We need our own 200 mm SMIF pod: the sealed, bottom-opening box that carries one 25-wafer cassette between process tools, cassette included. Plan on 8,000 a year. People carry it and so do overhead hoists, so with its 1.3 kg of wafers it has to stay under 5 kg, and each lifting point must take twice that weight alone. Stocker bays are 320 mm wide and 325 high. Gloved fingers need 17 mm behind a grip, over 80 mm of its length. Operators must see whether there's anything inside.

It must fit SEMI E19.4 ports. The rim drops into guides of 283.2 x 292.7 mm, the door into 261.9 x 271.4. Three locating pins are 6.35 thick and 16.26 high: two are 183.39 apart and 116.59 from the centre, the third is 231.78 from that pair. Two latch pins, 3.175 thick and 9.14 high on a 26.72 radius, turn 70 degrees. The weakest port gives 0.8 N m, the strongest 1.7, and opening should take at least 0.3 so the pod can't shake loose. The cassette sits 20.70 ±0.25 above the port and has SEMI E1 slots, 25 at 6.35 pitch. The hoist grips a 142 mm square flange with E47.1 notches and a centring cone, and needs 20 mm under it. Nothing may go in back to front.

Wafers must be held while carried and free once it's open, and one that has crept out 5 mm mustn't get broken. Charge has to drain from the cassette to the port. Purge stations have plain nozzles and give 9.4 L/min of nitrogen from 0.35 bar. Between stations the pod must follow room pressure, through a filter. It's washed in DI water and dried at 60 °C. No metal screws. We mould plastics and rubber; our tools take three side slides at most, and the cleanroom assembles by hand without grease or glue.

**Design reasoning**

**What the port leaves free**

The port sizes most of this box. A rim of 282.5 x 292 mm leaves 0.35 a side in the guides, and a door of 261.5 x 271 leaves 0.2. The cassette's seat, 20.7 above the port, is also the door's whole depth, so latch, valves and filters must fit under it.

The lifting case is 2 x 5 x 9.81 = 98 N, taken as 100 N on the flange or on one handle. The latch must close on 0.8 N m and survive 1.7 N m against its stops.

**A latch in 20.7 mm**

From the port up, the door holds a 2.5 cover, a cam from 2.7 to 11.1, and latch plates from 11.3 to 14.3. Above them are 2.5 of wall and the gasket's groove, whose floor is at 16.8.

The cam has two crank pins on a 22 mm radius, which work in cross slots of two plates. Each plate sends two tongues into the dome's skirt. Seventy degrees moves them 22 x (sin 82° − sin 152°) = 11.5 mm. Locked tips stand 9.2 beyond the door's edge, so they retreat 2.3 inside it. A 15 mm crank would move them 7.8 and leave them 1.4 outside it, across the 0.75 gap and over the skirt's ledges. The cranks lock 8 degrees past dead centre, so a push on a tongue cannot open the latch.

Plates that slide out and then lift would squeeze the gasket with less rubbing. But the plates' tops already lie against the wall under the groove, so there is no height for a lift. The plates only slide, and a ramp under each tip, 1.9 high over 6, draws the door home. Two leaf springs drop into notches in the cam's rim at both ends of travel. Their eyes would also go on the pins with the nose turned away, and the latch would have no detent. So a rib stands behind each spring: the cam bends the spring by 2 mm, but a reversed one would have to bend by 7 to pass the rib, and the cover cannot close over it.

The cam is acetal and the plates are conductive PEEK, so they run dry. At 1.7 N m in the open position each crank pin takes 1,700 / (2 x 10.3) = 82 N, a bending stress of about 6 MPa.

**A seal the weakest port can close**

The sealing line is 1.0 m long. A solid FKM strip 3.9 high, squeezed 0.9 by a bead 0.8 mm wide at its tip, needs at least 3.6 MPa x 0.23 x 0.8 = 0.66 N/mm, or some 660 N in all. No port could close that. A 1.2 mm lip that bends by the same 0.9 needs about 30 N. The latch pockets lie outside the seal.

**Holding wafers without scraping them**

A fixed cushion in the dome would slide past up to 25 wafer edges each time the dome came down. So the retainer hangs on two 14 mm links. The closing door lifts it by a wheel, and the links swing it in by 14 x (cos 10° − cos 60°) = 6.8 mm. Once the door is away, its weight takes it back.

Two bars touch the wafers' edges. They are moulded 1.1 inside the edges and hang on eight thin arms, estimated at 3.7 N/mm together, which gives up to 4 N. The plate between the bars is the hard stop.

The cassette's H-bar drops between guides on the deck with 0.14 play a side. A hold-down leaf under the roof bends 4.5 mm on the cassette's top, for an estimated 18 N.

**Gas in, gas out, and breathing**

Plain nozzles cannot push a valve open, so the gas must. A spring of 0.08 N on a 12 mm seat (113 mm²) yields at 7 mbar. Inlet and outlet use the same capsule, one upside down. The seat has the same crest on both faces, because a ring with one crest, pressed in turned, would offer the poppet a flat face.

Two valves alone would let the pod stand 7 mbar below the room after cooling, which holds the door up with about 46 N. A third port therefore has a filter and no valve. Each filter passes 0.4 L/min per mbar, so some 14 L of gas follows the room with a time constant of 14 / 1,000 / 0.4 min, about 2 s. During purge the pod stands at (9.4 + 0.4 x 7) / 0.8 = 15 mbar.

**Shell and lifting points**

The dome is clear PC, 3.5 thick, so the cassette can be seen. Its sides are drawn in between two end hoops, which gives the fingers room without wider handles. The handles are PC channels that sit over bosses. With 100 N at mid-span, 100 x 200 / 4 = 5,000 N mm puts about 24 MPa in the grip. The flange's plate overhangs its pedestal by 20.5; 50 N a side gives 50 x 20.5 / 206 mm³ = 5 MPa. Its four screws form a square, which alone would let it sit turned. A fin on the roof therefore stands 10 mm into an opening in the flange's floor. A turned flange rides up on the fin, and as the screws reach only 9.5 below that floor, at least one of them finds no thread.

**Moulds for 8,000 a year**

At this volume every plastic piece that we make is injection moulded, with 0.6 to 1 degree of draft on most drawn faces and walls mostly 2.2 to 3.5. Door, cover, flange and retainer frame are conductive PC. Cassette, retainer, links, wheel and hold-down are conductive PEEK. The frame needs three slides, the limit; the dome and door need two. Gasket, grommets and valve seats are compression moulded in FKM, parted away from their sealing faces. Bosses are tapped afterwards.

Bought in are the 25 mm ePTFE filters and one size of PEEK screw, M4 x 12, twenty per pod, with 9.5 of thread engaged in blind holes. The valve springs are coiled from stainless wire.

**From inverted door to closed pod**

1. Into the inverted door go plates, cam and detent springs, then the cover and its eight screws.
2. Valves and filters are pressed into grommets on the bench, and these snap in through the cover.
3. The gasket is pressed in.
4. The hold-down goes into the dome, then the retainer, already clipped to its links and frame.
5. Handles and flange are screwed on.
6. The cassette is set on the door, and the dome is lowered and latched.

**Check against the brief**

- Mass: met, 3.2 + 1.3 = 4.5 kg, under 5.
- Bay: met, 289 wide and 292 high in 320 x 325.
- Lifting points at twice the weight: to be tested; 24 MPa in the grip and 5 MPa in the flange's plate.
- Finger room: met, 19 mm over about 90, for 17 over 80.
- Contents visible: met, through the clear dome and the cassette's open mouth and 89 mm back opening.
- Port guides, door and pins: they fit at nominal size. The door's play is 0.4 in all, 0.15 % of its length, so shrinkage must be measured on first mouldings and the moulds corrected to it. The sockets narrow to 6.5 at the locating pins' tips.
- Closing on 0.8 N m: to be tested. The estimate is 0.75, the thinnest margin here. If friction on the ramps proves higher, the hold-down or the gasket's lip must be made softer before release.
- Opening at 0.3 N m or more: to be tested; estimate 0.45.
- 1.7 N m at the stops: to be tested; 6 MPa in the crank pins.
- Cassette seat: 20.70 nominal; the tolerance is to be measured on mouldings.
- Slots: met, 25 at 6.35.
- Hoist flange: met, 142 square with notches and cone. There is 31 mm under it, and 25 where two roof rails end, for the 20 needed.
- Nothing back to front: met in use. The pins are uneven, two keys stop a reversed door, and two 8 mm baulks stop a reversed cassette. In assembly the flange fits one way only, the detent springs only with their noses to the cam, and the valve seats work either way up. For the valve capsules it is missed: they also fit turned. Before any mould for the valve cages, the grommets, the door or its cover is released, each purge port must be made to take its valve only in the direction it needs. That calls for a cage with unlike ends and two kinds of grommet, each of which takes the cage one way and fits only its own port; how to make soft rubber refuse a wrong part has to be worked out and tried. The model still lacks this change. The latch plates can be laid in turned over too, and their off-centre slots then stop the cam after 16 of its 70 degrees. Plates and door need a stop that refuses this, which isn't drawn yet either.
- Wafers held and freed: geometry met; force and return by weight to be tested.
- Wafer 5 mm out: geometry met, contact to be tested. The hanging bars clear 5.6 when centred; where play takes up the rest, their swept lower ends ride over the wafer.
- Charge: cassette, door and port form a conductive path; resistance to be tested. The flange sits on an insulating dome and is not earthed.
- Purge: 9.4 L/min needs about 24 mbar at the inlet filter and 7 at its valve, above the pod's 15; to be tested.
- Room pressure through a filter: met by calculation. The price is that nitrogen leaks away between stations; how long a purge must last is still to be asked of the buyer.
- Wash and 60 °C: to be tested.
- No metal screws, no grease or glue, three slides: met.

Two weak spots remain. Tongues hold the door at two edges only, so the bend of the gasket's lip falls from 0.9 mm at the latches to an estimated 0.6 midway when the pod is carried full. And 15 mbar on the door's 65,000 mm² pushes it down with about 100 N during purge, so leakage must be tested in that state. First, what this load leaves of the 0.6 has to be worked out; if the lip could lift, the door needs more full-depth ribs, outside the latch plates, before its mould is released.

design.py (build123d, millimetres) builds the pieces and their assembly, and ends with product, the parts list, where each made piece names the folder of its shop programs. Part 1 of 2:

FILE: design.py
"""200 mm wafer SMIF pod: a clear dome latched over a door that carries one 25-slot cassette."""
from math import cos, degrees, hypot, radians, sin, tan

from build123d import *


WALL, RIB, DRAFT, LEAST_DRAFT, PLAY = 2.5, 1.8, 1, 0.6, 0.3
LEAN = tan(radians(DRAFT))

# Screws: one size, M4 x 12 in PEEK, all in blind tapped bosses
SCREW_D, SCREW_L, HEAD_D, HEAD_H, CLEAR_D = 4, 12, 8, 3.1, 4.5
TAP_DRILL, TAP_DEPTH, DRILL_DEPTH, HOLE_DEPTH, BOSS_D = 3.3, 10.6, 11.8, 13, 8.5

# Sprues are widest at the piece; their stubs stand where nothing meets them
SPRUE_D, DOME_SPRUE, DOOR_SPRUE = 4.4, (0, -14), (0, -25)

# SEMI E19.4 port: rim, door, cassette seat, registration pins 6.35 x 16.26, latch pins 3.175 x 9.14
RIM_W, RIM_D, RIM_R = 282.5, 292, 22.5
DOOR_W, DOOR_D, DOOR_R, DECK_Z = 261.5, 271, 13.5, 20.7
SOCKETS = [Pos(-91.69, 116.59), Pos(91.69, 116.59), Pos(0, 116.59 - 231.78) * Rot(0, 0, 90)]
SOCKET_W, PIN_SLOT = 7, 1  # the pins' holes are slots, so that shrinkage cannot bind them
DRIVE_R, DRIVE_D, DRIVE_SHUT, CAM_TURN = 26.72, 3.4, 16, 70

# Dome
DOME_W, DOME_D, DOME_R, DOME_WALL = 256, 265, 20, 3.5
SHELF_Z, SKIRT_Z, SHELF_FALL, ROOF_Z, ROOF_R = 21.5, 24.5, 0.4, 254, 10
HOOP_Y, WAIST_W, WAIST_Z = 72, 242, 252
PANEL_W, PANEL_Z, PANEL_DEEP = 160, 57, 6
DOOR_GAP, SKIRT_WALL = 0.75, 2.75
LEAD_IN, PAD = 1.5, 0.55  # the skirt's mouth catches the door, and tapered pads centre it within 0.25
FLUTE_W, FLUTE_Y, FLUTE_Z = 8, 119, 60  # two flutes in the far wall carry the retainer frame's bosses
END_RIBS, SIDE_RIBS = (-109, -24.5, 0, 24.5, 109), (-105, -70, -35, 0, 35, 70, 105)
POCKET_X, POCKET_W, DIVIDER = 65.5, 26, 3
KEY_X, KEY_W = 111, 3
LEDGE_RIB, SHELF_RIB, LEDGE_GUSSET, ROOF_GUSSET, PANEL_RIB = (44, 86), (61, 39), (15.5, 27), (68, 243), (34.5, 115)  # x, and the z where each ends

# Hoist flange, notched after SEMI E47.1, the pattern of 300 mm carriers
FLANGE_W, FLANGE_CHAMFER, FLANGE_Z, FLANGE_H, FLANGE_RIM = 142, 10, 269, 23, 6.5
PEDESTAL_W, PEDESTAL_R, FLANGE_SCREW, CONE_R, HUB_R, NOTCH = 101, 8, 41, 23, 29, 6
NOTCHES = {0: (-30, 0, 50), 90: (-30, 0, 30), 180: (0, 50), 270: (-30, 0)}

# Handles
HANDLE_X, HANDLE_Y, HANDLE_Z, HANDLE_BOSS = 126, 100, 168, 11.5
BLOCK_L, BLOCK_H, BLOCK_OUT, BAR_H, BAR_IN, HANDLE_WALL = 26, 19, 18.5, 17, 5, 2.2
HANDLE_WINDOWS = [(-HANDLE_Y, 8.5), (HANDLE_Y, 8.5)]
GRIP_L, GRIP_IN = 100, 11.5  # the bar is scooped out, which leaves the fingers 19 from the dome

PLATE_Z, PLATE_T, NECK_W, TONGUE_W, TONGUE_TIP = 11.3, 3, 60, 24, 144.5
FORK_W, RAMP_L, RAMP_H = 5, 6, 1.9
CAM_D, CAM_Z, CAM_H, JOURNAL_D = 64, 2.7, 8.4, 7
CRANK_R, CRANK_D, CRANK_SHUT = 22, 6, 82
CRANK_AT = [(CRANK_R * cos(radians(a)), CRANK_R * sin(radians(a))) for a in (CRANK_SHUT, CRANK_SHUT + CAM_TURN)]
STROKE = CRANK_AT[0][1] - CRANK_AT[1][1]
DETENT_X, DETENT_SPAN, DETENT_T, DETENT_H, DETENT_PIN, DETENT_DROP, DETENT_SET = 36, 48, 1.6, CAM_H, 3, 1.2, 0.8
RUNNER_X, CROSS_RIB_Y, RAIL_Y, RAIL_L, CUP_Z = 20, 80, 42, 16, 3.5
COVER_SCREWS = [(sx * x, sy * y) for x, y in ((50, 42), (110, 114)) for sx in (-1, 1) for sy in (-1, 1)]

# Seal: a bead under the dome's shelf bends the gasket's lip; places are measured outward from the bead
SEAL_W, SEAL_D, SEAL_R = 251, 260.5, 11
FOOT_IN, FOOT_OUT, LIP_OUT, GROOVE_OUT = -5.9, -3.5, 2, 3
GROOVE_Z, LIP_T, SQUEEZE = PLATE_Z + PLATE_T + WALL, 1.2, 0.9

PURGE, BREATHER = [(-103.5, -91), (103.5, -91)], (60, 20)
PORTS = [*PURGE, BREATHER]
WELL_D, GROMMET_HOLE, NOSE_Z, PORT_D = 28, 27.4, 0.8, 10
FILTER_D, FILTER_T, FILTER_RIM, GRILLE_Z, GRILLE_D, GRILLE_HOLE = 25, 2, 1.5, 19.2, 20, 5

# Check valve, heights from its seat's end; 0.08 N of spring on the seat's 113 mm2 yields to 7 mbar
VALVE_D, VALVE_H, VALVE_Z, WEB_Z, SEAT_D, SEAT_H, CREST_D, GRIP = 18, 11, 3.5, 9.8, 16, 2.7, 12, 0.15
POPPET_D, POPPET_T, POPPET_Z, STEM_D, POPPET_LIFT = 13.5, 1, SEAT_H, 2, 2
SPRING_D, SPRING_WIRE, SPRING_COILS, SPRING_FREE, SPRING_L = 5.5, 0.25, 7, 8.5, WEB_Z - POPPET_Z - POPPET_T

# Cassette, SEMI E1 for 200 mm wafers; heights from its H-bar face
WAFER_D, SLOTS, PITCH, FIRST_SLOT, CASSETTE_H, CASSETTE_WALL = 200, 25, 6.35, 25.4, 203, 2.2
SLOT_X, SLOT_W, TOOTH_L, LAND, TOOTH_FALL, TOOTH_RISE = 100.7, 1.8, 9, 4, 0.4, 1.5
MOUTH_Y, MOUTH_W, BACK_Y, BACK_OPEN, LEG_X, LEG_FLARE, KNEE = 100, 234, -110, 89, 59.5, 3, 36
H_WEB_Z, END_WALL_Z, H_BAR, TOP_RIB_X, BEAD_Z = 11, 190, 3, 56, (16, 186)
FLARE = tan(radians(LEAST_DRAFT))

# The cassette's nest on the deck: guides hold the H-bar within 0.15 and the side walls within 0.3
GUIDE_X, GUIDE_Y, GUIDE_END, GUIDE_H, GUIDE_LEAD, H_BAR_SLOT = (42, 88), 8, SLOT_X - 0.2, 8, 3, H_BAR - 0.1
BAULK = (80, 62)

# Hold-down: it presses with about 18 N, and with 14 N while the roof hangs from a hoist
HOLD_Y, HOLD_Z, HOLD_W, HOLD_T, HOLD_SET, HOLD_SCREW = 20, 237, 40, 1.6, 4.5, 14
BUMPER_Y, BUMPER_GAP = (-20, 60), 1.8

# Wafer retainer
ROD_D, ROD_PLAY, LINK_L, LINK_SHUT, LINK_OPEN, LINK_Z = 4, 0.2, 14, 10, 60, (83, 173)
PIVOT_D, KEEPER, SLOT_DROP, LINK_STOP = 3, 1.4, 6, 5
FRAME_X, FRAME_W, FRAME_Y, FRAME_Z, FRAME_TOP, FRAME_SCREW = 52.5, 5.5, 113.5, 41, 243, (72, 120.5)
RETAINER_Y, RETAINER_W, RETAINER_Z, RETAINER_TOP, WINDOW_W = 101.3, 44, 39, 205, 30
BAR_X, ARM_Z, ARM_H, WINDOW_Z, CLIP_X, CLIP_W, STOP_Z = (29, 37.5), (48, 101, 154, 203.4), 3.2, 128, 10, 5, 74
# The eight arms are leaf springs, 3.7 N/mm in all: the bars' noses stand BAR_SET inside the edges of seated wafers
ARM_T, BAR_T, NOSE_R, BAR_SET = 0.9, 1.6, 1.2, 1.1
SWEEP, SWEEP_Z = 4.5, (33, 43)  # the bars' tips and the foot are swept back, to ride over a wafer that stands out
WHEEL_D, WHEEL_X, WHEEL_W, WHEEL_Y = 10, 5, 2.8, 115.5
WHEEL_Z = DECK_Z + WHEEL_D / 2

BASE = (Align.CENTER, Align.CENTER, Align.MIN)
TOP = (Align.CENTER, Align.CENTER, Align.MAX)


def level(z):
    return Plane.XY.offset(z)


def facing(y):
    """The plane at y, with x across and z up; its normal points to -y."""
    return Plane.XZ.offset(-y)


def edges_at(part, z):
    return part.edges().filter_by(Plane.XY).filter_by_position(Axis.Z, z - 0.01, z + 0.01)


def both(*points):
    """The points and their mirror images across x = 0."""
    return [(side * x, *rest) for x, *rest in points for side in (-1, 1)]


def mirrored(half):
    """A symmetric outline from its right half."""
    return [*half, *((-x, y) for x, y in reversed(half) if x)]


def wall_y(z):
    """The inside of the dome's end walls at a height."""
    return DOME_D / 2 - DOME_WALL - (z - SHELF_Z) * LEAN


def link_end(z, angle):
    """(y, z) of the free rod of the link that hangs from the wall at height z."""
    return wall_y(z) - KEEPER - (PIVOT_D + ROD_PLAY) / 2 - LINK_L * cos(radians(angle)), z - LINK_L * sin(radians(angle))


def link_root(z):
    return link_end(z, 90)[0], z


def seal_band(inner, outer):
    """A closed band between two offsets of the sealing line."""
    with BuildSketch() as band:
        for out, mode in ((outer, Mode.ADD), (inner, Mode.SUBTRACT)):
            RectangleRounded(SEAL_W + 2 * out, SEAL_D + 2 * out, SEAL_R + out, mode=mode)
    return band.sketch


def screw_hole(tapped, depth=HOLE_DEPTH):
    """A blind hole down from the origin: cored with draft, then drilled and tapped M4."""
    with BuildPart() as hole:
        Cone(TAP_DRILL / 2 - depth * tan(radians(LEAST_DRAFT)), TAP_DRILL / 2, depth, align=TOP)
        if tapped:
            Cylinder(TAP_DRILL / 2, DRILL_DEPTH, align=TOP)
            Cylinder(SCREW_D / 2, TAP_DEPTH, align=TOP)
    return hole.part


# The mouths of the tapped holes, z pointing out of the boss
FLANGE_TAPS = [Pos(x, y, FLANGE_Z) for x, y in both((FLANGE_SCREW, -FLANGE_SCREW), (FLANGE_SCREW, FLANGE_SCREW))]
HANDLE_TAPS = [Rot(0, 0, a) * Pos(HANDLE_X + HANDLE_BOSS, y, HANDLE_Z) * Rot(0, 90, 0) for a in (0, 180) for y in (-HANDLE_Y, HANDLE_Y)]
FRAME_TAPS = [Pos(x, y, FRAME_Z + WALL) * Rot(180, 0, 0) for x, y in both(FRAME_SCREW)]
HOLD_TAPS = [Pos(x, y, HOLD_Z) * Rot(180, 0, 0) for x, y in both((HOLD_SCREW, HOLD_Y))]
COVER_TAPS = [Pos(x, y, CUP_Z + WALL) * Rot(180, 0, 0) for x, y in COVER_SCREWS]


def sprue_stub(height):
    """Adds what stays of a sprue."""
    Cone(SPRUE_D / 2, SPRUE_D / 2 - height * LEAN, height, align=BASE)


def dome_envelope(inset):
    """The dome's form, drawn in by inset: two end hoops, a waist, the sunk card panel in the near wall, and the flutes in the far one."""
    with BuildPart() as body:
        with BuildSketch(level(SHELF_Z)) as hoops:
            with PolarLocations(0, 2):
                Polygon(*mirrored([(DOME_W / 2 - 20, HOOP_Y), (DOME_W / 2, HOOP_Y + 15), (DOME_W / 2, DOME_D / 2)]), align=None)
            *bevels, corners = hoops.vertices().group_by(lambda v: abs(v.Y))
            fillet(corners, DOME_R)
            fillet([*bevels[0], *bevels[1]], 15)
            if inset:
                offset(amount=-inset)
        extrude(amount=ROOF_Z - inset - SHELF_Z, taper=DRAFT)
        fillet(body.edges().group_by(Axis.Z)[-1], ROOF_R - inset)
        with BuildPart() as waist:
            with BuildSketch(level(SHELF_Z)):
                Rectangle(WAIST_W - 2 * inset, DOME_D / 2 + HOOP_Y)
            extrude(amount=WAIST_Z - inset - SHELF_Z, taper=DRAFT)
            fillet(waist.edges().group_by(Axis.Z)[-1].filter_by(Axis.Y), ROOF_R - inset)
        floor = PANEL_DEEP - wall_y(PANEL_Z) - DOME_WALL + inset
        with BuildPart(mode=Mode.SUBTRACT):
            with BuildSketch(level(PANEL_Z - inset)) as panel:
                x = PANEL_W / 2 + inset * tan(radians(22.5))
                Polygon(*mirrored([(x + 20, floor - 20), (x, floor)]), align=None)
                fillet(panel.vertices().group_by(Axis.Y)[-1], 3 + inset)
            extrude(amount=ROOF_Z, taper=-DRAFT)
        with BuildSketch(level(FLUTE_Z - inset)), Locations(both((FRAME_SCREW[0], FLUTE_Y + 15))):
            RectangleRounded(FLUTE_W + 2 * inset, 30 + 2 * inset, 2 + inset)
        extrude(amount=ROOF_Z, taper=-DRAFT, mode=Mode.SUBTRACT)
    return body.part


def latch_pockets():
    """Four pockets, open from above, through the skirt down to the ledges."""
    inner = DOOR_D / 2 + DOOR_GAP - 0.4
    with BuildPart() as pockets:
        with BuildSketch(level(PLATE_Z)):
            with GridLocations(2 * POCKET_X, 2 * inner + 20, 2, 2):
                Rectangle(POCKET_W, 20)
        extrude(amount=SKIRT_Z - PLATE_Z, taper=-3)
    return pockets.part


def make_dome(tapped=True):
    opening = (DOOR_W + 2 * DOOR_GAP, DOOR_D + 2 * DOOR_GAP, DOOR_R + DOOR_GAP)
    with BuildPart() as dome:
        # Double-walled skirt with cross ribs
        with BuildSketch():
            RectangleRounded(RIM_W, RIM_D, RIM_R)
        extrude(amount=SKIRT_Z - SHELF_FALL, taper=DRAFT)
        for z, inset in ((SKIRT_Z - SHELF_FALL, (SKIRT_Z - SHELF_FALL) * LEAN), (SKIRT_Z, RIM_R - 0.5)):
            with BuildSketch(level(z)):
                RectangleRounded(RIM_W - 2 * inset, RIM_D - 2 * inset, RIM_R - inset)
        loft(ruled=True)
        fillet(edges_at(dome, SKIRT_Z - SHELF_FALL), 2)
        with BuildSketch():
            RectangleRounded(*opening)
        extrude(amount=SHELF_Z, taper=DRAFT, mode=Mode.SUBTRACT)
        with BuildSketch():
            RectangleRounded(RIM_W - 2 * WALL, RIM_D - 2 * WALL, RIM_R - WALL)
            RectangleRounded(opening[0] + 2 * SKIRT_WALL, opening[1] + 2 * SKIRT_WALL, opening[2] + SKIRT_WALL, mode=Mode.SUBTRACT)
            with Locations([(x, 0) for x in END_RIBS]):
                Rectangle(RIB, RIM_D, mode=Mode.SUBTRACT)
            with Locations([(0, y) for y in SIDE_RIBS]):
                Rectangle(RIM_W, RIB, mode=Mode.SUBTRACT)
            with Locations(both((POCKET_X, 0))):
                Rectangle(POCKET_W + 2 * WALL, RIM_D, mode=Mode.SUBTRACT)
        extrude(amount=SHELF_Z, taper=LEAST_DRAFT, mode=Mode.SUBTRACT)
        # The mouth's lead-in, and the centring pads behind the cross ribs
        with BuildSketch():
            RectangleRounded(opening[0] + 2 * LEAD_IN, opening[1] + 2 * LEAD_IN, opening[2] + LEAD_IN)
        extrude(amount=4, taper=25, mode=Mode.SUBTRACT)
        x, y = (size / 2 - SHELF_Z * LEAN - PAD + 1.2 for size in opening[:2])
        with BuildSketch(level(SHELF_Z)):
            with GridLocations(2 * x, 2 * SIDE_RIBS[-1], 2, 2):
                Rectangle(2.4, 5)
            with GridLocations(2 * END_RIBS[-2], 2 * y, 2, 2):
                Rectangle(5, 2.4)
        extrude(amount=-19, taper=3)
        # Latch pockets: a ledge, cored from below, and a divider for the forked tongue
        add(latch_pockets(), mode=Mode.SUBTRACT)
        gap = RIM_D / 2 - WALL - opening[1] / 2 - SKIRT_WALL
        with BuildSketch(), GridLocations(2 * POCKET_X, RIM_D - 2 * WALL - gap, 2, 2), GridLocations((POCKET_W + DIVIDER) / 2, 0, 2, 1):
            Rectangle((POCKET_W - DIVIDER) / 2, gap)
        extrude(amount=PLATE_Z - WALL, taper=DRAFT, mode=Mode.SUBTRACT)
        with BuildSketch(level(PLATE_Z)), GridLocations(2 * POCKET_X, RIM_D - 9.6, 2, 2):
            Rectangle(DIVIDER, 8.5)
        extrude(amount=4, taper=DRAFT)
        # Shell and sealing bead
        add(dome_envelope(0))
        fillet(dome.edges(Select.NEW).filter_by_position(Axis.Z, SKIRT_Z - 1, SKIRT_Z + 1), 1.5)
        add(dome_envelope(DOME_WALL), mode=Mode.SUBTRACT)
        with BuildSketch(level(SHELF_Z)):
            add(seal_band(-RIB / 2, RIB / 2))
        extrude(amount=DECK_Z - SQUEEZE - SHELF_Z, taper=17)
        # Two keys meet notches in the door, which then goes in one way only
        with BuildSketch(level(SHELF_Z)), Locations(both((KEY_X, -DOOR_D / 2))):
            Rectangle(KEY_W, 3.4)
        extrude(amount=GROOVE_Z + 0.5 - SHELF_Z, taper=DRAFT)
        # Near wall: ribs on the panel's ledge and on the shelf; gussets and ribs inside
        for (x, end), y, z, depth in (
            (LEDGE_RIB, 0.5, PANEL_Z, 7.5), (SHELF_RIB, -5, SKIRT_Z - 1, 7.5),
            (LEDGE_GUSSET, PANEL_DEEP - 4, PANEL_Z - 2, 7), (ROOF_GUSSET, PANEL_DEEP + 4, ROOF_Z - 2, 10),
        ):
            with BuildSketch(level(z)), Locations(both((x, y - wall_y(z)))):
                Rectangle(2.6, depth)
            extrude(amount=end - z, taper=DRAFT)
        x, end = PANEL_RIB
        with BuildSketch(Plane((0, PANEL_DEEP - wall_y(end) - 0.2, end), (1, 0, 0), (0, 1, -LEAN))), Locations(both((x, 0))):
            Rectangle(3.4, ROOF_Z - 3 - end, align=TOP[1:])
        extrude(amount=1.6, taper=40)
        # Roof: flange bosses on two rails, and the sprue's stub under the flange's hollow
        with BuildSketch(level(WAIST_Z)):
            with Locations(both((FLANGE_SCREW, 0))):
                Rectangle(2.2, 2 * FLANGE_SCREW + 24)
        extrude(amount=8, taper=DRAFT)
        with Locations(FLANGE_TAPS):
            Cone(BOSS_D / 2 + 0.35, BOSS_D / 2, FLANGE_Z - WAIST_Z, align=TOP)
            add(screw_hole(tapped, FLANGE_Z - WAIST_Z), mode=Mode.SUBTRACT)
        with Locations((*DOME_SPRUE, WAIST_Z)):
            sprue_stub(FLANGE_Z - WAIST_Z)
        # A fin stands in the opening in the flange's floor, so that the flange fits one way only
        with BuildSketch(level(WAIST_Z)), Locations((-20, -34)):
            Rectangle(14, 3)
        extrude(amount=FLANGE_Z + 10 - WAIST_Z, taper=DRAFT)
        # Handle bosses, with a fin that takes the lift
        with BuildSketch([Plane(p * Pos(0, 0, -HANDLE_BOSS - 2)) for p in HANDLE_TAPS]):
            Circle(BOSS_D / 2 + 0.25)
            Rectangle(BLOCK_H - 2 * HANDLE_WALL - PLAY, 2.4)
        extrude(amount=HANDLE_BOSS + 2, taper=DRAFT)
        # Under the roof: bumpers over the cassette's side walls, and two ribs that keep the retainer frame's head at the wall
        with BuildSketch(level(WAIST_Z - 2)), Locations(both(*((SLOT_X + 1.5, y) for y in BUMPER_Y))):
            Rectangle(13, 2.4)
        extrude(amount=DECK_Z + CASSETTE_H + BUMPER_GAP - WAIST_Z + 2, taper=DRAFT)
        with BuildSketch(level(ROOF_Z - 2)), Locations(both((FRAME_X - 2, FRAME_Y - 1.2))):
            Rectangle(14, 2.4)
        extrude(amount=FRAME_TOP - 6 - ROOF_Z, taper=DRAFT)
        # Bosses for the retainer frame's feet and the hold-down
        for taps, height in ((FRAME_TAPS, FLUTE_Z - FRAME_Z - WALL), (HOLD_TAPS, WAIST_Z - HOLD_Z)):
            with Locations(taps):
                Cone(BOSS_D / 2 + 0.25, BOSS_D / 2, height - 2, align=TOP)
        with Locations(HANDLE_TAPS + FRAME_TAPS + HOLD_TAPS):
            add(screw_hole(tapped), mode=Mode.SUBTRACT)
    return dome.part


def flange_window(reach=6):
    """The window in the pedestal's near wall, over a tab."""
    with BuildPart() as window:
        with BuildSketch(facing(-PEDESTAL_W / 2 + 4)):
            Polygon((-32, 8), (-32, WALL), (-16, WALL), (-16, -1), (-8, -1), (-11, 8), align=None)
        extrude(amount=reach, taper=-DRAFT)
    return window.part


def make_flange():
    under = FLANGE_H - FLANGE_RIM
    with BuildPart() as flange:
        with BuildSketch(level(under)) as plate:
            Rectangle(FLANGE_W, FLANGE_W)
            chamfer(plate.vertices(), FLANGE_CHAMFER)
            for side, places in NOTCHES.items():
                with Locations([Rot(0, 0, side) * Pos(x, -FLANGE_W / 2) for x in places]):
                    RegularPolygon(NOTCH, 4, mode=Mode.SUBTRACT)
        extrude(amount=FLANGE_RIM, taper=DRAFT)
        # The top lies sunk within a rim, and has two short ribs
        with BuildSketch(level(FLANGE_H)):
            offset(plate.sketch_local, -WALL, kind=Kind.INTERSECTION)
            with Locations(both((PEDESTAL_W / 2 + 3.5, 38))):
                Rectangle(9, 2.2, mode=Mode.SUBTRACT)
        extrude(amount=3.5 - FLANGE_RIM, mode=Mode.SUBTRACT)
        # Pedestal and its well
        with BuildSketch(level(under)):
            RectangleRounded(PEDESTAL_W, PEDESTAL_W, PEDESTAL_R)
        extrude(amount=-under, taper=DRAFT)
        with BuildSketch(level(FLANGE_H)):
            RectangleRounded(PEDESTAL_W - 2 * WALL, PEDESTAL_W - 2 * WALL, PEDESTAL_R - WALL)
        extrude(amount=WALL - FLANGE_H, taper=DRAFT, mode=Mode.SUBTRACT)
        fillet(edges_at(flange, WALL), 1)
        with BuildSketch(level(WALL)):
            with PolarLocations((HUB_R + PEDESTAL_W / 2) / 2 - 1.4, 4):
                Rectangle(PEDESTAL_W / 2 - HUB_R + 1, 2.2)
        extrude(amount=13, taper=DRAFT)
        # Centring cone, hollow underneath
        crown = FLANGE_H - 2
        with BuildSketch(Plane.XZ) as cone:
            Polygon((0, 0), (HUB_R, 0), (HUB_R - 1, crown), (CONE_R, crown), (CONE_R - crown + WALL, WALL), (0, WALL), align=None)
            fillet(cone.vertices().group_by(Axis.Y)[-1], 1.5)
        revolve(axis=Axis.Z)
        with BuildSketch(Plane.XZ):
            Polygon((CONE_R - crown + 3.5, 0), (HUB_R - WALL, 0), (HUB_R - WALL - 1, crown - WALL), (CONE_R + 1, crown - WALL), align=None)
        revolve(axis=Axis.Z, mode=Mode.SUBTRACT)
        with BuildSketch():
            # Drains for the cone and for each quarter of the well
            Circle(3)
            with PolarLocations(HUB_R + 9, 4, 20):
                Circle(3)
            with GridLocations(2 * FLANGE_SCREW, 2 * FLANGE_SCREW, 2, 2):
                Circle(CLEAR_D / 2)
            with Locations((-20, -38.5)):
                Rectangle(24, 17)
        extrude(amount=WALL, mode=Mode.SUBTRACT)
        add(flange_window(), mode=Mode.SUBTRACT)
    return flange.part


def handle_windows(reach=HANDLE_WALL + 2):
    """The windows in the tops of the two end blocks."""
    with BuildPart() as windows:
        with BuildSketch(facing(BLOCK_H / 2 - HANDLE_WALL - 0.5)), Locations(HANDLE_WINDOWS):
            Rectangle(14, 5)
        extrude(amount=-reach, taper=-DRAFT)
    return windows.part


def handle_gap():
    """The room for the fingers, between the end blocks and behind the bar."""
    with BuildPart() as gap:
        with BuildSketch():
            Rectangle(2 * HANDLE_Y - BLOCK_L + 1.2, 100)
        extrude(amount=BAR_IN, taper=3)
        with BuildSketch(Plane.XZ) as scoop:
            Polygon(*mirrored([(GRIP_L / 2 + 22, BAR_IN - 1), (GRIP_L / 2, GRIP_IN)]), align=None)
            fillet(scoop.vertices().group_by(Axis.Y)[-1], 20)
        extrude(amount=45, both=True)
    return gap.part


def make_handle():
    """Lies along x, with y up and z away from the dome."""
    socket = (BLOCK_L - 2 * HANDLE_WALL, BLOCK_H - 2 * HANDLE_WALL)
    span, bar_top = 2 * HANDLE_Y - BLOCK_L, BLOCK_OUT - 0.6
    with BuildPart() as handle:
        with BuildSketch(), Locations(both((HANDLE_Y, 0))):
            RectangleRounded(BLOCK_L, BLOCK_H, 1.8)
        extrude(amount=BLOCK_OUT, taper=DRAFT)
        fillet(handle.edges().group_by(Axis.Z)[-1], 1)
        with BuildPart() as bar:
            with BuildSketch(level(BAR_IN)):
                Rectangle(span + HANDLE_WALL, BAR_H)
            extrude(amount=bar_top - BAR_IN, taper=DRAFT)
            fillet(bar.edges().group_by(Axis.Z)[-1].filter_by(Axis.X), 3)
        add(handle_gap(), mode=Mode.SUBTRACT)
        with BuildSketch(level(BAR_IN)), GridLocations(span / 4, 0, 4, 1):
            RectangleRounded(span / 4 - 1.5, BAR_H - 2 * WALL, 1)
        extrude(amount=bar_top - WALL - BAR_IN, taper=DRAFT, mode=Mode.SUBTRACT)
        fillet(edges_at(handle, bar_top - WALL), 0.7)
        with BuildSketch(), Locations(both((HANDLE_Y, 0))):
            Rectangle(*socket)
        extrude(amount=HANDLE_BOSS, taper=DRAFT, mode=Mode.SUBTRACT)
        with BuildSketch(level(HANDLE_BOSS + WALL)), Locations(both((HANDLE_Y, 0))):
            RectangleRounded(socket[0] - 0.5, socket[1] - 0.5, 1)
        extrude(amount=BLOCK_OUT, taper=-DRAFT, mode=Mode.SUBTRACT)
        with Locations(both((HANDLE_Y, 0))):
            Hole(CLEAR_D / 2)
        # A raised frame round each window
        with BuildSketch(facing(BLOCK_H / 2 - 0.5)), Locations(HANDLE_WINDOWS):
            RectangleRounded(21, 10, 1)
        extrude(amount=-1.2, taper=5)
        add(handle_windows(), mode=Mode.SUBTRACT)
    return handle.part


def door_windows(reach=WALL + 1):
    """Four windows in the door's edge for the latch tongues."""
    with BuildPart() as windows:
        with Locations((0, 0, GROOVE_Z - WALL)), GridLocations(2 * POCKET_X, DOOR_D - 2 * WALL - 1 + reach, 2, 2):
            Box(TONGUE_W + 2 * PLAY, reach, PLATE_T + 0.5, align=TOP)
    return windows.part


def cassette_nest():
    """Four guides with lead-ins round the H-bar, and two baulks on which a reversed cassette's knees land."""
    land, (inner, outer) = GUIDE_H / 2, GUIDE_X
    with BuildPart() as nest:
        with BuildSketch():
            with GridLocations(inner + GUIDE_END - 1, 2 * GUIDE_Y, 2, 2):
                Rectangle(GUIDE_END - inner + 1, 2)
            with Locations(both((inner, 0), (outer, 0))):
                Rectangle(2, 2 * GUIDE_Y)
            Rectangle(2 * GUIDE_END, H_BAR_SLOT, mode=Mode.SUBTRACT)
            with Locations(both(BAULK)):
                Rectangle(2, 20)
        extrude(amount=GUIDE_H, taper=LEAST_DRAFT)
        with BuildSketch(Plane.YZ):
            Polygon(*mirrored([(H_BAR_SLOT / 2, land), (H_BAR_SLOT / 2 + GUIDE_LEAD, GUIDE_H)]), align=None)
        extrude(amount=GUIDE_END, both=True, mode=Mode.SUBTRACT)
        with BuildSketch(Plane.XZ):
            Polygon((GUIDE_END, land), (GUIDE_END, GUIDE_H), (GUIDE_END - GUIDE_LEAD, GUIDE_H), align=None)
            mirror(about=Plane.YZ)
        extrude(amount=2 * GUIDE_Y, both=True, mode=Mode.SUBTRACT)
        with Locations(DOOR_SPRUE):
            sprue_stub(GUIDE_H)
    return nest.part


def make_door_body(tapped=True):
    ceiling, gutter, floor, rail = DECK_Z - WALL, GROOVE_Z - WALL, WALL + PLAY, (NECK_W + RIB) / 2 + PLAY
    inset = WALL + 0.4 - FOOT_IN
    inner = (SEAL_W - 2 * inset, SEAL_D - 2 * inset)
    with BuildPart() as door:
        with BuildSketch():
            RectangleRounded(DOOR_W, DOOR_D, DOOR_R)
        extrude(amount=DECK_Z, taper=DRAFT)
        chamfer(edges_at(door, DECK_Z), 0.8)
        with BuildSketch():
            RectangleRounded(DOOR_W - 2 * WALL, DOOR_D - 2 * WALL, DOOR_R - WALL)
        extrude(amount=gutter, taper=DRAFT, mode=Mode.SUBTRACT)
        with BuildSketch(level(gutter)):
            RectangleRounded(*inner, SEAL_R - inset)
        extrude(amount=ceiling - gutter, taper=DRAFT, mode=Mode.SUBTRACT)
        fillet(edges_at(door, ceiling), 1)
        # The gasket's groove; a low rib parts its foot from the room under its lip
        with BuildSketch(level(GROOVE_Z)):
            add(seal_band(FOOT_IN, GROOVE_OUT))
        extrude(amount=DECK_Z - GROOVE_Z, taper=-DRAFT, mode=Mode.SUBTRACT)
        with BuildSketch(level(GROOVE_Z)):
            add(seal_band(FOOT_OUT, FOOT_OUT + 1.3))
        extrude(amount=2, taper=DRAFT)
        add(door_windows(), mode=Mode.SUBTRACT)
        with BuildSketch(level(GROOVE_Z)), Locations(both((KEY_X, -DOOR_D / 2))):
            Rectangle(KEY_W + 2, 6)
        extrude(amount=DECK_Z - GROOVE_Z, taper=-DRAFT, mode=Mode.SUBTRACT)
        # Shallow ribs over the latch plates, deep ribs that guide their tongues, ribs that keep out a reversed detent spring,
        # and buttressed rails at the plates' necks
        for places, size, tip in (
            (both((RUNNER_X, 0), (POCKET_X, 0)), (RIB, inner[1] + 1), gutter),
            ([(0, -CROSS_RIB_Y), (0, CROSS_RIB_Y)], (inner[0] + 1, RIB), gutter),
            (both((POCKET_X + (TONGUE_W + RIB) / 2 + PLAY, 0)), (RIB, 230), floor),
            (both((DETENT_X + 6, 0)), (14, RIB), floor),
            (both((rail, -RAIL_Y), (rail, RAIL_Y)), (RIB, RAIL_L), PLATE_Z - 2),
            (both(*((rail + 5, y + end) for y in (-RAIL_Y, RAIL_Y) for end in (1.5 - RAIL_L / 2, RAIL_L / 2 - 1.5))), (10, RIB), PLATE_Z - 2),
        ):
            with BuildSketch(level(ceiling)), Locations(places):
                Rectangle(*size)
            extrude(amount=tip - ceiling, taper=DRAFT)
        # Cam journal, detent pins and registration sockets
        with Locations((0, 0, floor)):
            Cylinder(JOURNAL_D / 2, ceiling - floor, align=BASE)
            Cone(2, 1.7, ceiling - floor, align=BASE, mode=Mode.SUBTRACT)
        with GridLocations(2 * DETENT_X, DETENT_SPAN, 2, 2):
            with Locations((0, 0, floor)):
                Cylinder(DETENT_PIN / 2, ceiling - floor, align=BASE)
            with Locations((0, 0, ceiling)):
                Cone(2, 2.15, ceiling - CAM_Z - CAM_H, align=TOP)
        for width, taper, mode in ((SOCKET_W + 2 * RIB, -DRAFT, Mode.ADD), (SOCKET_W, DRAFT, Mode.SUBTRACT)):
            with BuildSketch(level(floor)), Locations(SOCKETS):
                SlotCenterToCenter(PIN_SLOT, width)
            extrude(amount=ceiling - floor, taper=taper, mode=mode)
        with BuildSketch(level(floor)), Locations(SOCKETS):
            SlotCenterToCenter(PIN_SLOT, SOCKET_W + 2)
        extrude(amount=2.5, taper=30, mode=Mode.SUBTRACT)
        # Screw bosses for the cover
        with Locations(COVER_TAPS):
            Cone(BOSS_D / 2, BOSS_D / 2 - 0.25, ceiling - CUP_Z - WALL, align=TOP)
            add(screw_hole(tapped), mode=Mode.SUBTRACT)
        # A well for each grommet, under a grille that backs its filter; the purge ports' grilles are ringed
        with Locations(PORTS), Locations((0, 0, floor)):
            Cone(WELL_D / 2 + 1.8, WELL_D / 2 + 2, ceiling - floor, align=BASE)
            Cone(WELL_D / 2 + 0.2, WELL_D / 2, GRILLE_Z - floor, align=BASE, mode=Mode.SUBTRACT)
        with BuildSketch(level(DECK_Z)), Locations(PURGE):
            Circle(GRILLE_D / 2 + 1.5)
            Circle(GRILLE_D / 2, mode=Mode.SUBTRACT)
        extrude(amount=0.8)
        with BuildSketch(level(GRILLE_Z)), Locations(PORTS):
            Circle(GRILLE_HOLE / 2)
            with PolarLocations(GRILLE_HOLE + 1.8, 6):
                Circle(GRILLE_HOLE / 2)
        extrude(amount=DECK_Z - GRILLE_Z, mode=Mode.SUBTRACT)
        with Locations((0, 0, DECK_Z)):
            add(cassette_nest())
    return door.part


def make_door_cover(drilled=True):
    with BuildPart() as cover:
        with BuildSketch():
            RectangleRounded(DOOR_W - 2 * (WALL + PLAY), DOOR_D - 2 * (WALL + PLAY), DOOR_R - WALL - PLAY)
            with PolarLocations(0, 2):
                SlotArc(Edge.make_circle(DRIVE_R, start_angle=DRIVE_SHUT, end_angle=DRIVE_SHUT + CAM_TURN), 5, mode=Mode.SUBTRACT)
            with Locations(SOCKETS):
                SlotCenterToCenter(PIN_SLOT, SOCKET_W + 2, mode=Mode.SUBTRACT)
            # Each grommet snaps into a hole; its two notches take a prying tool, and give the breather air on a port
            with Locations(PORTS):
                Circle(GROMMET_HOLE / 2, mode=Mode.SUBTRACT)
                SlotOverall(WELL_D + 10, 5, mode=Mode.SUBTRACT)
            if drilled:
                Circle(SPRUE_D / 2 + PLAY, mode=Mode.SUBTRACT)  # the sprue is drilled out, so that no scar stands on the port
        extrude(amount=WALL)
        # Runners under the latch plates
        with BuildSketch(level(WALL)):
            with GridLocations(2 * RUNNER_X, 130, 2, 2):
                Rectangle(RIB, 54)
            with GridLocations(2 * POCKET_X + 12, 216, 2, 2):
                Rectangle(RIB, 44)
        extrude(amount=PLATE_Z - 0.4 - WALL, taper=DRAFT)
        with Locations(COVER_SCREWS):
            Cone(HEAD_D / 2 + 2.8, HEAD_D / 2 + 2.5, CUP_Z + WALL, align=BASE)
            Cone(HEAD_D / 2 + 0.6, HEAD_D / 2 + 0.5, CUP_Z, align=BASE, mode=Mode.SUBTRACT)
            Hole(CLEAR_D / 2)
    return cover.part


def make_latch_cam():
    with BuildPart() as cam:
        with BuildSketch():
            Circle(CAM_D / 2)
            for angle in (0, -CAM_TURN):
                with PolarLocations(CAM_D / 2 - DETENT_DROP + 3, 2, angle):
                    Circle(3, mode=Mode.SUBTRACT)
        extrude(amount=CAM_H, taper=LEAST_DRAFT)
        with BuildSketch():
            Circle(CAM_D / 2 - 3)
            Circle(JOURNAL_D / 2 + WALL, mode=Mode.SUBTRACT)
            with PolarLocations(DRIVE_R + 2, 2, DRIVE_SHUT):
                SlotCenterToCenter(4, DRIVE_D + 4, mode=Mode.SUBTRACT)
        extrude(amount=CAM_H - WALL, taper=DRAFT, mode=Mode.SUBTRACT)
        fillet(edges_at(cam, CAM_H - WALL), 0.8)
        with Locations((0, 0, CAM_H)), PolarLocations(CRANK_R, 2, CRANK_SHUT):
            Cylinder(CRANK_D / 2, PLATE_T, align=BASE)
            Hole(1.25)
        Hole(JOURNAL_D / 2 + 0.12)
        with BuildSketch(), PolarLocations(DRIVE_R, 2, DRIVE_SHUT):
            SlotCenterToCenter(PIN_SLOT, DRIVE_D + 0.1)
        extrude(amount=CAM_H, taper=LEAST_DRAFT, mode=Mode.SUBTRACT)
        with BuildSketch(), PolarLocations(DRIVE_R, 2, DRIVE_SHUT):
            SlotCenterToCenter(PIN_SLOT, DRIVE_D + 1.6)  # lead-in
        extrude(amount=2, taper=30, mode=Mode.SUBTRACT)
    return cam.part


def make_latch_plate():
    """Locked, with the cam's axis at the origin."""
    (x0, y0), (x1, _) = CRANK_AT
    heel, outer, inner = y0 - CRANK_D / 2 - 3.2, POCKET_X + TONGUE_W / 2, POCKET_X - TONGUE_W / 2
    with BuildPart() as plate:
        with BuildSketch() as plan:
            Polygon(*mirrored([(NECK_W / 2, heel), (NECK_W / 2, 64), (outer, 92), (outer, TONGUE_TIP), (inner, TONGUE_TIP), (inner, 102)]), align=None)
            fillet(plan.vertices().filter_by_position(Axis.Y, 0, 110), 4)
            with Locations(both((POCKET_X, TONGUE_TIP))):
                SlotOverall(26, FORK_W, rotation=90, mode=Mode.SUBTRACT)
            chamfer(plan.vertices().group_by(Axis.Y)[-1], 1.5)
            with Locations(((x0 + x1) / 2, y0)):
                SlotOverall(x0 - x1 + CRANK_D, CRANK_D + PLAY, mode=Mode.SUBTRACT)
            with Locations((0, 62)):
                RectangleRounded(26, 50, 5, mode=Mode.SUBTRACT)
        extrude(amount=PLATE_T)
        # The tips run out clear over the ledges; the root of their ramp then draws the door home
        with BuildSketch(Plane.YZ):
            Polygon((TONGUE_TIP - RAMP_L, 0), (TONGUE_TIP, 0), (TONGUE_TIP, RAMP_H), align=None)
        extrude(amount=outer, both=True, mode=Mode.SUBTRACT)
    return plate.part


def make_detent_spring():
    """A leaf of 3.3 N/mm between two eyes, which turn and slide on their pins; its nose points to -x, at the cam."""
    bend = 1.5
    nose = CAM_D / 2 - DETENT_DROP - DETENT_SET - DETENT_X + DETENT_T / 2 - bend * tan(radians(22.5))
    with BuildPart() as spring:
        with BuildSketch():
            with BuildLine():
                FilletPolyline((0, -DETENT_SPAN / 2), (0, nose), (nose, 0), (0, -nose), (0, DETENT_SPAN / 2), radius=bend)
                offset(amount=DETENT_T / 2)
            make_face()
            with GridLocations(0, DETENT_SPAN, 1, 2):
                Circle(DETENT_PIN / 2 + DETENT_T + 0.2)
        extrude(amount=DETENT_H, taper=LEAST_DRAFT)
        with BuildSketch(), GridLocations(0, DETENT_SPAN, 1, 2):
            SlotCenterToCenter(PLAY, DETENT_PIN + 0.24, rotation=90)
        extrude(amount=DETENT_H, taper=-LEAST_DRAFT, mode=Mode.SUBTRACT)
    return spring.part


def make_gasket():
    """A barbed foot and a flat lip, in FKM of 60 Shore A: the whole loop seals under about 30 N."""
    height = DECK_Z - GROOVE_Z
    with BuildPart() as gasket:
        with BuildSketch():
            add(seal_band(FOOT_IN + 0.1, FOOT_OUT - 0.1))
        extrude(amount=1.2, taper=-20)
        with BuildSketch(level(1.2)):
            add(seal_band(FOOT_IN - 0.1, FOOT_OUT + 0.1))
        extrude(amount=height - 1.2)
        with BuildSketch(level(height)):
            add(seal_band(FOOT_OUT, LIP_OUT))
        extrude(amount=-LIP_T)
    return gasket.part


def make_grommet():
    """Holds a filter and a check valve, either way up. Its bead seals in the well and snaps behind the cover; a plain nozzle seals on its nose."""
    body, bead, bore, rim = WELL_D / 2 - 0.05, WELL_D / 2 + 0.45, VALVE_D / 2 - GRIP, FILTER_D / 2 - 2 * GRIP
    nose, ledge = GROMMET_HOLE / 2 - PLAY, GRILLE_Z - FILTER_T
    with BuildPart() as grommet:
        with BuildSketch(Plane.XZ):
            Polygon((PORT_D / 2, NOSE_Z), (nose, NOSE_Z), (nose, WALL), (bead, WALL), (bead, WALL + 2.5), (body, WALL + 4),
                    (body, GRILLE_Z - 0.6), (body - 0.6, GRILLE_Z), (rim, GRILLE_Z), (rim, ledge), (FILTER_D / 2 - FILTER_RIM, ledge),
                    (bore, VALVE_Z + VALVE_H + 0.5), (bore, VALVE_Z), (bore - 1.3, VALVE_Z), (PORT_D / 2, WALL), align=None)
        revolve(axis=Axis.Z)
    return grommet.part


def make_valve_seat():
    """A ring that is pressed into the cage; the poppet lies on its narrow crest. Both faces are alike, so it works either way up."""
    crest, rim = CREST_D / 2, SEAT_D / 2 + GRIP
    face = [(crest - 1, 1.2), (crest - 0.15, 0), (crest + 0.15, 0), (crest + 0.6, 0.7), (rim - 0.8, 0.7), (rim - 0.8, 0), (rim, 0)]
    with BuildPart() as seat:
        with BuildSketch(Plane.XZ):
            Polygon(*face, *((r, SEAT_H - z) for r, z in reversed(face)), align=None)
        revolve(axis=Axis.Z)
    return seat.part


def make_valve_cage():
    """A cup with the stem's guide and four passages in its floor."""
    rim, chamber, guide, stop = VALVE_D / 2, SEAT_D / 2 - 0.4, STEM_D / 2 + 0.12, POPPET_Z + POPPET_T + POPPET_LIFT
    with BuildPart() as cage:
        with BuildSketch(Plane.XZ):
            Polygon((SEAT_D / 2 + 0.03, 0), (rim + 0.06, 0), (rim - 0.06, VALVE_H), (guide, VALVE_H), (guide + 0.06, stop), (guide + 1, stop), (guide + 1.1, WEB_Z),
                    (chamber - 0.1, WEB_Z), (chamber, SEAT_H), (SEAT_D / 2, SEAT_H), align=None)
        revolve(axis=Axis.Z)
        with BuildSketch(level(WEB_Z)), PolarLocations(PORT_D / 2, 4, 45):
            Circle(1.8)
        extrude(amount=VALVE_H - WEB_Z, taper=DRAFT, mode=Mode.SUBTRACT)
    return cage.part


def make_valve_poppet():
    """The stem is in its guide before the spring is pressed."""
    with BuildPart() as poppet:
        Cylinder(POPPET_D / 2, POPPET_T, align=BASE)
        with Locations((0, 0, POPPET_T)):
            Cylinder(STEM_D / 2, VALVE_H - POPPET_Z - POPPET_T - POPPET_LIFT, align=BASE)
        chamfer(poppet.edges().sort_by(Axis.Z)[-1], 0.4)
    return poppet.part


def make_valve_spring():
    with BuildPart() as spring:
        Cylinder(SPRING_D / 2, SPRING_L, align=BASE)
        Hole(SPRING_D / 2 - SPRING_WIRE)
    return spring.part


def make_filter():
    with BuildPart() as disc:
        Cylinder(FILTER_D / 2, FILTER_T, align=TOP)
    return disc.part


def cassette_plan(out, front=MOUTH_Y, sides=None):
    """The line of the slots' bottoms, moved out: legs, knees that stop the wafers, and sides that are parallel but for their draft."""
    c, s, flare = cos(radians(KNEE)), sin(radians(KNEE)), tan(radians(LEG_FLARE))
    leg, side = (LEG_X + out - BACK_Y * flare, flare), (SLOT_X + (out if sides is None else sides), FLARE)
    knees = [(x * c - WAFER_D / 2 - out) / (s - slope * c) for x, slope in (leg, side)]
    places = zip((leg, leg, side, side), (BACK_Y + CASSETTE_WALL - out, *knees, front))
    with BuildSketch() as plan:
        Polygon(*mirrored([(x + y * slope, y) for (x, slope), y in places]), align=None)
    return plan.face()


def cassette_tooth():
    """The pair of teeth under one wafer, which lies on their level lands at z = 0, from the knees to 26 ahead of its centre.
    The mould's core draws slightly upward, off the lands, so the undersides rise toward the mouth by twice the draft."""
    def section(x, root):
        Polygon((x + 1, 0), (x - LAND, 0), (x - TOOTH_L, -TOOTH_FALL), (x - TOOTH_L, TOOTH_RISE - root), (x, -root), (x + 1, -root), align=None)

    with BuildPart() as tooth:
        for y in (BACK_Y / 2, MOUTH_Y):
            with BuildSketch(facing(y)):
                section(SLOT_X + y * FLARE, PITCH - SLOT_W - 2 * y * FLARE)
        loft()
        with BuildSketch(Plane.XZ.rotated((0, 0, -KNEE))):
            section(WAFER_D / 2, PITCH - SLOT_W)
        extrude(amount=WAFER_D / 4, both=True)
        with BuildSketch():
            add(cassette_plan(0.5))
            Polygon(*mirrored([(LEG_X, BACK_Y), (LEG_X - BACK_Y * tan(radians(LEG_FLARE)), 0)]), align=None, mode=Mode.SUBTRACT)
        extrude(amount=-PITCH, mode=Mode.INTERSECT)
        mirror(about=Plane.YZ)
    return tooth.part


def make_cassette():
    levels, mouth = [(0, 0.2), (H_WEB_Z + 2, 0), (END_WALL_Z - 4, 0), (CASSETTE_H, 0.4)], SLOT_X + MOUTH_Y * FLARE
    with BuildPart() as cassette:
        with BuildSketch() as plan:
            add(cassette_plan(CASSETTE_WALL))
            fillet(plan.vertices().filter_by_position(Axis.Y, BACK_Y - 1, 0), 3)
            with Locations((0, MOUTH_Y - WALL / 2)):
                Rectangle(MOUTH_W, WALL)
        extrude(amount=CASSETTE_H)
        for z in BEAD_Z:
            loft([Pos(0, 0, z + up) * cassette_plan(out, 0, 1.2) for up, out in ((-1.6, 1.2), (-0.5, 3.7), (0.5, 3.7), (1.6, 1.2))], ruled=True)
        loft([Pos(0, 0, z) * cassette_plan(out, MOUTH_Y + 1) for z, out in levels], ruled=True, mode=Mode.SUBTRACT)
        with Locations([(0, 0, FIRST_SLOT - SLOT_W / 2 + i * PITCH) for i in range(SLOTS + 1)]):
            add(cassette_tooth())
        # Lead-in at the teeth's ends, and the opening between the legs
        with BuildSketch():
            Polygon(*mirrored([(mouth - 12, MOUTH_Y - 12), (mouth - 0.5, MOUTH_Y)]), align=None)
            with Locations((0, BACK_Y)):
                Rectangle(BACK_OPEN, 10)
        extrude(amount=CASSETTE_H, mode=Mode.SUBTRACT)
        # The H-bar's web and the top end wall open toward the mouth, for the core
        for z, slope, back, front in ((H_WEB_Z, -LEAST_DRAFT, -60, 35), (END_WALL_Z, 2 * LEAST_DRAFT, -73, 85)):
            with BuildSketch(level(z).rotated((slope, 0, 0))):
                add(cassette_plan(1, front))
                split(bisect_by=facing(back), keep=Keep.BOTTOM)
            extrude(amount=WALL / 2, both=True)
        with BuildSketch(level(H_WEB_Z)):
            Rectangle(2 * SLOT_X + 2, H_BAR)
        extrude(amount=-H_WEB_Z, taper=2 * LEAST_DRAFT)
        # Ribs on the top end wall
        with BuildSketch(level(END_WALL_Z)):
            outline = Polygon(*mirrored([(42, -40), (TOP_RIB_X + 1, -2), (TOP_RIB_X + 1, 60)]), align=None)
            offset(outline, -2.2, kind=Kind.INTERSECTION, mode=Mode.SUBTRACT)
            with Locations((0, 10)):
                Rectangle(2.2, 98)
        extrude(amount=CASSETTE_H - END_WALL_Z, taper=2 * LEAST_DRAFT)
        # Two pins and two holes mate with another cassette
        with Locations(facing(MOUTH_Y)), Locations((0, CASSETTE_H / 2)), GridLocations(0, CASSETTE_H - 28, 1, 2):
            with Locations((-MOUTH_W / 2 + 4, 0)):
                Cylinder(1.6, 3, align=TOP)
            with Locations((MOUTH_W / 2 - 4, 0)):
                Cylinder(1.8, WALL, align=BASE, mode=Mode.SUBTRACT)
    return cassette.part


def hold_down_line():
    """The leaf's middle line in x and z, drawn HOLD_SET into the cassette's ribs."""
    low = DECK_Z + CASSETTE_H - HOLD_SET + HOLD_T / 2 - HOLD_Z
    return mirrored([(TOP_RIB_X + 6, low), (TOP_RIB_X - 4, low), (HOLD_SCREW + 8, HOLD_T / 2 - WALL)])


def make_hold_down():
    with BuildPart() as leaf:
        with BuildSketch(Plane.XZ):
            with BuildLine():
                FilletPolyline(*hold_down_line(), radius=6)
                offset(amount=HOLD_T / 2)
            make_face()
        extrude(amount=HOLD_W / 2, both=True)
        with Locations(both((HOLD_SCREW, 0))):
            Cylinder(BOSS_D / 2, WALL, align=TOP)
            Hole(CLEAR_D / 2)
    return leaf.part


def pivot_slot():
    """In y and z about a link's pivot, which goes in from behind and up past a barb. It bears on the keeper behind it,
    a tongue that the dome's wall backs and so locks."""
    r = (PIVOT_D + ROD_PLAY) / 2
    with BuildSketch() as slot:
        Circle(r)
        Polygon((-r, 0), (-r, -SLOT_DROP - r), (2 * r + 1, -SLOT_DROP - r), (2 * r + 1, r - SLOT_DROP), (r, r - SLOT_DROP),
                (r - 0.6, -2), (r - 0.6, -1.3), (r, -1.3), (r, 9), (r - 1, 9), (r - 1, 0), align=None)
    return slot.sketch


def make_retainer_frame():
    """Lies on the far wall, its head behind two ribs and its feet screwed to bosses. The tab under its head stops the links short of dead centre."""
    outer, head, (ear, _) = FRAME_X + FRAME_W, FRAME_TOP - 14, FRAME_SCREW
    stop = RETAINER_TOP + link_end(0, LINK_STOP)[1] - link_end(0, LINK_SHUT)[1]
    with BuildPart() as frame:
        with BuildSketch(facing(FRAME_Y)):
            Polygon(*mirrored([(6, stop), (12, head), (FRAME_X, head), (FRAME_X, FRAME_Z + 9), (38, FRAME_Z + 7), (38, FRAME_Z + 4), (outer, FRAME_Z), (outer, FRAME_TOP)]), align=None)
        extrude(amount=-WALL)
        chamfer(edges_at(frame, FRAME_TOP).sort_by(Axis.Y)[0], 1.2)
        with BuildSketch(facing(FRAME_Y + WALL)), Locations(both((FRAME_X + WALL / 2, (FRAME_Z + 1.5 + FRAME_TOP) / 2))):
            Rectangle(WALL, FRAME_TOP - FRAME_Z - 1.5)
        extrude(amount=-15, taper=DRAFT)
        with BuildSketch(facing(FRAME_Y)), Locations(both(((ear + 6 + FRAME_X + 1) / 2, FRAME_Z + WALL / 2))):
            Rectangle(ear + 6 - FRAME_X - 1, WALL + 0.15)
        extrude(amount=-13, taper=LEAST_DRAFT)
        split(bisect_by=Plane((0, wall_y(0), 0), z_dir=(0, 1, LEAN)), keep=Keep.BOTTOM)
        with Locations(FRAME_TAPS):
            Cylinder(CLEAR_D / 2, 4 * WALL, mode=Mode.SUBTRACT)
        with BuildSketch(Plane.YZ), Locations([link_root(z) for z in LINK_Z]):
            add(pivot_slot())
        extrude(amount=outer, both=True, mode=Mode.SUBTRACT)
    return frame.part


def make_pivot_link():
    """The long rod lies on the x axis, the short one at -y."""
    shoulder, fork = FRAME_X - ROD_PLAY, CLIP_X + CLIP_W / 2 + ROD_PLAY
    with BuildPart() as link:
        with BuildSketch():
            Polygon(*mirrored([(fork, -LINK_L / 2), (fork, -LINK_L), (fork + 6, -LINK_L), (shoulder, -4), (shoulder, 0)]), align=None)
        extrude(amount=WALL / 2, both=True)
        Cylinder(ROD_D / 2, 2 * shoulder, rotation=(0, 90, 0))
        Cylinder(PIVOT_D / 2, 2 * (FRAME_X + FRAME_W), rotation=(0, 90, 0))
        with Locations((0, -LINK_L)):
            Cylinder(ROD_D / 2, 2 * (fork + 6), rotation=(0, 90, 0))
        # Collars keep the retainer's clips from sliding along the rod
        with Locations(both((fork + 0.9, -LINK_L))):
            Cylinder(ROD_D / 2 + 1, 1.8, rotation=(0, 90, 0))
    return link.part


def retainer_clips():
    """(x, y, z, width, y of the root) of each clip: two for each link and four for the wheel."""
    back = RETAINER_Y + WALL
    feet = both((WHEEL_X - 2.7, WHEEL_Y, WHEEL_Z, 2, back + SWEEP), (WHEEL_X + 3, WHEEL_Y, WHEEL_Z, 2.6, back + SWEEP))
    return feet + both(*((CLIP_X, *link_end(z, LINK_SHUT), CLIP_W, back) for z in LINK_Z))


def clip_room(length):
    """Between a clip's two long jaws, about a rod that lies length from their root: the barbs are square, and a post in the middle seats the rod."""
    gap, depth = ROD_D + ROD_PLAY, length - 0.3
    with BuildSketch() as room:
        with Locations((1.4, 0)):
            Rectangle(depth + 1.4, gap, align=(Align.MAX, Align.CENTER))
        with Locations((-gap / 2, 0)):
            Rectangle(depth, 1.2, align=(Align.MAX, Align.CENTER), mode=Mode.SUBTRACT)
    return room.sketch


def retainer_line():
    """In plan, the right half: the plate's back edge, the bar's back edge where the arm joins it, and the centre of the bar's nose."""
    def on_circle(x, r):
        return (r * r - x * x) ** 0.5

    heel, nose = BAR_X[0], BAR_X[1] - NOSE_R
    return (RETAINER_W / 2, RETAINER_Y + WALL), (heel, on_circle(heel, WAFER_D / 2 + 0.6) + BAR_T), (nose, on_circle(nose, WAFER_D / 2 - BAR_SET + NOSE_R))


def swept(plan, bottom, top):
    """A section in plan, drawn up from bottom to top; its lower end lies further back."""
    return loft([Pos(0, y, z) * plan for y, z in ((SWEEP, bottom), (SWEEP, SWEEP_Z[0]), (0, SWEEP_Z[1]), (0, top))], ruled=True, mode=Mode.PRIVATE)

def make_wafer_retainer():
    """Drawn as moulded: with wafers in the cassette, the arms bend back by BAR_SET."""
    back, pivots = RETAINER_Y + WALL, [link_end(z, LINK_SHUT)[1] for z in LINK_Z]
    (x0, y0), (x1, y1), (x2, y2) = retainer_line()
    arm = ARM_T * hypot(x1 - x0, y1 - y0) / (x1 - x0)
    with BuildSketch() as plan:
        Polygon(*mirrored([(x0, RETAINER_Y), (x0, y0 - arm), (x1, y1 - arm), (x1, y1 - BAR_T), (x2, y2 - BAR_T / 2), (x2, y2 + BAR_T / 2), (x1, y1), (x0, y0)]), align=None)
        with Locations(both((x2, y2))):
            Circle(NOSE_R)
    with BuildPart() as retainer:
        add(swept(plan.face(), DECK_Z, RETAINER_TOP))
        # Windowed plate, four spring arms a side, two wafer bars and the foot
        with BuildSketch(facing(back)):
            with Locations((0, RETAINER_Z)):
                Rectangle(RETAINER_W, RETAINER_TOP - RETAINER_Z, align=BASE[1:])
            with Locations([(0, z) for z in ARM_Z]):
                Rectangle(2 * x1, ARM_H)
            for side in (-1, 1):
                Polygon(*[(side * x, z) for x, z in ((x1, SWEEP_Z[0]), (BAR_X[1] + 1, 41), (BAR_X[1] + 1, RETAINER_TOP), (x1, RETAINER_TOP))][::side], align=None)
            with Locations((0, WINDOW_Z)):
                RectangleRounded(WINDOW_W, 44, 3, mode=Mode.SUBTRACT)
            with Locations([(0, z + 4) for z in pivots]):
                RectangleRounded(WINDOW_W, 22, 1, mode=Mode.SUBTRACT)
            with Locations(both((12, 57))):
                RectangleRounded(5.5, 10, 1, mode=Mode.SUBTRACT)
            with Locations(both((3.5, 63))):
                Rectangle(2.6, 22, mode=Mode.SUBTRACT)
            with Locations((0, STOP_Z)):
                Circle(2.2)
            for x, _, z, w, _ in retainer_clips():
                with Locations((x, z + 3.25 if z > RETAINER_Z else RETAINER_Z)):
                    Rectangle(w, 11 if z > RETAINER_Z else RETAINER_Z - z + 3.25, align=TOP[1:])
        extrude(amount=15, both=True, mode=Mode.INTERSECT)
        for x, y, z, w, root in retainer_clips():
            with BuildSketch(facing(root)), Locations((x, z)):
                Rectangle(w, ROD_D + 2.5)
            extrude(amount=root - y - 3, taper=DRAFT)
            with BuildSketch(Plane.YZ.offset(x)), Locations((y, z)):
                add(clip_room(y - root))
                Polygon((0, -1.35), (4, -2.15), (4, 2.15), (0, 1.35), align=None)
            extrude(amount=w / 2, both=True, mode=Mode.SUBTRACT)
        # The pin that meets the dome's wall when the retainer hangs free
        (shut, z0), (hung, z1) = (link_end(LINK_Z[0], a) for a in (LINK_SHUT, LINK_OPEN))
        with Locations(facing(back) * Pos(0, STOP_Z)):
            Cone(1.4, 1.8, wall_y(STOP_Z + 1.4 + z1 - z0) - (hung - shut) - back, align=TOP)
        # The finger under the frame's tab
        with BuildSketch(facing(back)), Locations((0, RETAINER_TOP)):
            Rectangle(10, WALL, align=TOP[1:])
        extrude(amount=back - FRAME_Y - 3, taper=LEAST_DRAFT)
    return retainer.part


def make_twin_wheel():
    """Two tyres on one axle, along z."""
    r, w = ROD_D / 2, WHEEL_W / 2
    with BuildPart() as wheel:
        Cylinder(r, 2 * WHEEL_X + 9)
        with BuildSketch(Plane.XZ), GridLocations(0, 2 * WHEEL_X, 1, 2):
            Polygon((0, -w), (WHEEL_D / 2, 0.3 - w), (WHEEL_D / 2, w - 0.3), (0, w), align=None)
        revolve(axis=Axis.Z)
        fillet(wheel.edges().filter_by(GeomType.CIRCLE).group_by(SortBy.RADIUS)[-1], 0.6)
    return wheel.part
